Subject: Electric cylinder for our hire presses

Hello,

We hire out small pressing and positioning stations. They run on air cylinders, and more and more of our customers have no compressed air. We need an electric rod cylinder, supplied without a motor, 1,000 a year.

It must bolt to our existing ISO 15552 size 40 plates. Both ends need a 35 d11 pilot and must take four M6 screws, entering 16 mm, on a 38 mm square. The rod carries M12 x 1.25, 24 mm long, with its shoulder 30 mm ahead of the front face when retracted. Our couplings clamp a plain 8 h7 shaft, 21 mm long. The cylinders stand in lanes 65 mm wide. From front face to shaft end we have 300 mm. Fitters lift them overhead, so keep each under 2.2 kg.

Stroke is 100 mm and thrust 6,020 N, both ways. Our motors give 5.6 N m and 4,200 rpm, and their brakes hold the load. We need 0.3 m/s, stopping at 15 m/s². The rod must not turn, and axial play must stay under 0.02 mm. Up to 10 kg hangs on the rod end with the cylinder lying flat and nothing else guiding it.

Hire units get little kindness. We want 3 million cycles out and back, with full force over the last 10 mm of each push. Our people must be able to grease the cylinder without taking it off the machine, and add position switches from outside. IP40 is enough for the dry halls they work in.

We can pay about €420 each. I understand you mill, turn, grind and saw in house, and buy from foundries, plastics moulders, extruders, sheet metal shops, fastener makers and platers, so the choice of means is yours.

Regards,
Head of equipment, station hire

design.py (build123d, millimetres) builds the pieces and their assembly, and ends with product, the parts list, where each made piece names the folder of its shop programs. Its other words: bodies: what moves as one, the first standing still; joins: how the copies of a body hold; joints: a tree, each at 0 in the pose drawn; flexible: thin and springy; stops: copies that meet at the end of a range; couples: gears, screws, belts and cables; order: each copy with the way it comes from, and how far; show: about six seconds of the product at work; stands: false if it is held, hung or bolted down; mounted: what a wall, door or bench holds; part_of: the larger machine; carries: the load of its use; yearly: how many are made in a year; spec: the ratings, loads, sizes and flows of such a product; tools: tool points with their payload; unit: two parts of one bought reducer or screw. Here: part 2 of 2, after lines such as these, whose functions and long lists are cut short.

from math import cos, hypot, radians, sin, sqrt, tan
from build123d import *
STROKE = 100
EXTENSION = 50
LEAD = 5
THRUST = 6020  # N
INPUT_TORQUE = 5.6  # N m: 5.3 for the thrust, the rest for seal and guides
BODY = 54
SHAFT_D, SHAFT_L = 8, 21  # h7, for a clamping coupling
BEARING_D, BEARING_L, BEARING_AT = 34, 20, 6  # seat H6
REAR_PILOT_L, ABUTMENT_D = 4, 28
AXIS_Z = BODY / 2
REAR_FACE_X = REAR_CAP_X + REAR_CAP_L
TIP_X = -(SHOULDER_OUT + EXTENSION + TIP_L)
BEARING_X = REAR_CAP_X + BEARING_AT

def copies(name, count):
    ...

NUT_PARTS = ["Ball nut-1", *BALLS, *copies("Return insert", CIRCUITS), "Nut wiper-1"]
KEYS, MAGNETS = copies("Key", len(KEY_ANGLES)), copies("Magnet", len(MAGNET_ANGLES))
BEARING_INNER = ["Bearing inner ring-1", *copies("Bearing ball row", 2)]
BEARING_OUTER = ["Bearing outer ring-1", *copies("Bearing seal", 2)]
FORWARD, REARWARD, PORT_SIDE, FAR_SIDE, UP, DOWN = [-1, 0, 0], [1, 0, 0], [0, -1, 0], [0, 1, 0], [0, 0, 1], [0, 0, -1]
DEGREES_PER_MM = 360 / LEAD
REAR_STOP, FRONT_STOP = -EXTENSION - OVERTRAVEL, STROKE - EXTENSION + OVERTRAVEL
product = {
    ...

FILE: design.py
    "joins": [
        ["Rod bush-1", "Front cap-1", "snap"],
        ["Rod seal-1", "Front cap-1", "snap"],
        ["Buffer-1", "Front cap-1", "snap"],
        ["Buffer-2", "Rear cap-1", "snap"],
        ["Guide band-1", "Piston-1", "snap"],
        ["Tip clip-1", "Ball screw-1", "snap"],
        *[[name, "Piston-1", "press"] for name in KEYS],
        *[[name, "Piston-1", "glue"] for name in MAGNETS],
        ["Ring nut-1", "Rear cap-1", "glue"],
        ["Ball nut-1", "Piston-1", "glue"],
        ["Piston set screw-1", "Piston-1", "glue"],
        ["Rod tube-1", "Piston-1", "glue"],
        ["Rod end-1", "Rod tube-1", "glue"],
    ],
    "joints": [
        {"name": "stroke", "type": "slide", "on": "housing", "moves": "rod", "at": [0, 0, AXIS_Z], "axis": FORWARD,
         "range": [REAR_STOP, FRONT_STOP]},
        {"name": "input shaft", "type": "hinge", "on": "housing", "moves": "screw", "at": [BEARING_X + BEARING_L / 2, 0, AXIS_Z], "axis": REARWARD,
         "range": [REAR_STOP * DEGREES_PER_MM, FRONT_STOP * DEGREES_PER_MM]},
    ],
    # The input shaft is the axis's only drive; its ratings are THRUST and INPUT_TORQUE, and a load can turn it backwards.
    "couples": [{"follows": "stroke", "drive": "input shaft", "ratio": LEAD / 360, "between": ["Ball nut-1", "Ball screw-1"], "unit": True}],
    "stops": [
        {"joint": "stroke", "at": FRONT_STOP, "between": ["Piston-1", "Buffer-1"]},
        {"joint": "stroke", "at": REAR_STOP, "between": ["Piston-1", "Buffer-2"]},
    ],
    "tools": [{"on": "Rod end-1", "at": [TIP_X, 0, AXIS_Z], "payload_kg": 10}],
    "carries": [{"on": ["Rod end-1"], "newtons": THRUST, "way": REARWARD}],
    "stands": False,
    "part_of": "pressing or positioning machine",
    "mounted": ["Front cap-1"],  # it bears on this cap's face, but is held by the threads in the cap screws' heads
    "order": [
        {"put": ["Ball screw-1", *NUT_PARTS]},
        {"group": "piston", "steps": [
            {"put": ["Piston-1"]},
            *[{"put": [name], "from": way, "travel": 10} for name, way in zip(KEYS + MAGNETS, (UP, DOWN, FAR_SIDE, PORT_SIDE))],
            {"put": ["Guide band-1"], "from": REARWARD, "travel": 40},  # sprung open
        ]},
        {"put": ["@piston"], "from": FORWARD, "travel": 140},  # 40 N m; the ball nut stands on the two pins of a nest
        {"put": ["Piston set screw-1"], "from": FAR_SIDE, "travel": 12},  # 1 N m, in a hole that shows only steel, never onto a return insert
        {"put": ["Tip support-1"], "from": FORWARD, "travel": 20},
        {"put": ["Tip clip-1"], "from": PORT_SIDE, "travel": 15},
        {"put": ["Rod tube-1"], "from": FORWARD, "travel": 95},
        {"put": ["Rod end-1"], "from": FORWARD, "travel": 40},  # its flats draw up both joints of the rod
        {"put": ["Spacer-1"], "from": REARWARD, "travel": 60},
        {"group": "rear cap", "steps": [
            {"put": ["Rear cap-1"]},
            {"put": [*BEARING_INNER, *BEARING_OUTER], "from": FORWARD, "travel": 35},
            {"put": ["Ring nut-1"], "from": FORWARD, "travel": 15},  # 40 N m
            {"put": ["Buffer-2"], "from": FORWARD, "travel": 10},
        ]},
        {"put": ["@rear cap"], "from": REARWARD, "travel": 65},
        {"put": ["Locknut-1"], "from": REARWARD, "travel": 35},  # 6 N m over its own drag, by a socket through the pilot
        {"put": ["Profile-1"], "from": FORWARD, "travel": 320},
        {"put": copies("Cap screw", 8)[4:], "from": REARWARD, "travel": 50},  # 8 N m, as at the front
        {"group": "front cap", "steps": [
            {"put": ["Front cap-1"]},
            {"put": ["Rod bush-1"], "from": REARWARD, "travel": 45},
            {"put": ["Buffer-1"], "from": REARWARD, "travel": 10},
        ]},
        {"put": ["@front cap"], "from": FORWARD, "travel": 145},
        {"put": copies("Cap screw", 4), "from": FORWARD, "travel": 50},
        {"put": ["Rod seal-1"], "from": FORWARD, "travel": 100},  # from outside, so that its sealing lip trails over the collar's cone
        {"put": ["Grease nipple-1", "Vent plug-1", "Vent filter-1"], "from": PORT_SIDE, "travel": 12},
        {"put": ["Rod nut-1"], "from": FORWARD, "travel": 20},  # left loose: it jams against the user's rod eye or clevis
    ],
    "show": [
        {"move": {"input shaft": -EXTENSION * DEGREES_PER_MM}, "seconds": 1.2},
        {"move": {"input shaft": (STROKE - EXTENSION) * DEGREES_PER_MM}, "seconds": 2},
        {"move": {"input shaft": -EXTENSION * DEGREES_PER_MM}, "seconds": 1.6},
        {"move": {"input shaft": 0}, "seconds": 1.2},
    ],
    "spec": {
        "size": [REAR_FACE_X + REAR_PILOT_L + SHAFT_L - TIP_X, None, BODY],
        "grams": 1950,
        "ip": 40,
        "mates": [["Rod end-1", "M12x1.25"], ["Front cap-1", "holes 38"], ["Rear cap-1", "holes 38"]],
        "work": [{"drive": "input shaft", "by": "motor", "out": "stroke", "travel": STROKE, "newtons": THRUST, "rated": INPUT_TORQUE * 1000}],
        "loads": [{"on": "Rod end-1", "newtons": THRUST, "way": FORWARD, "at": [TIP_X, 0, AXIS_Z]},
                  {"joint": "input shaft", "newton_metres": INPUT_TORQUE}],
    },
}
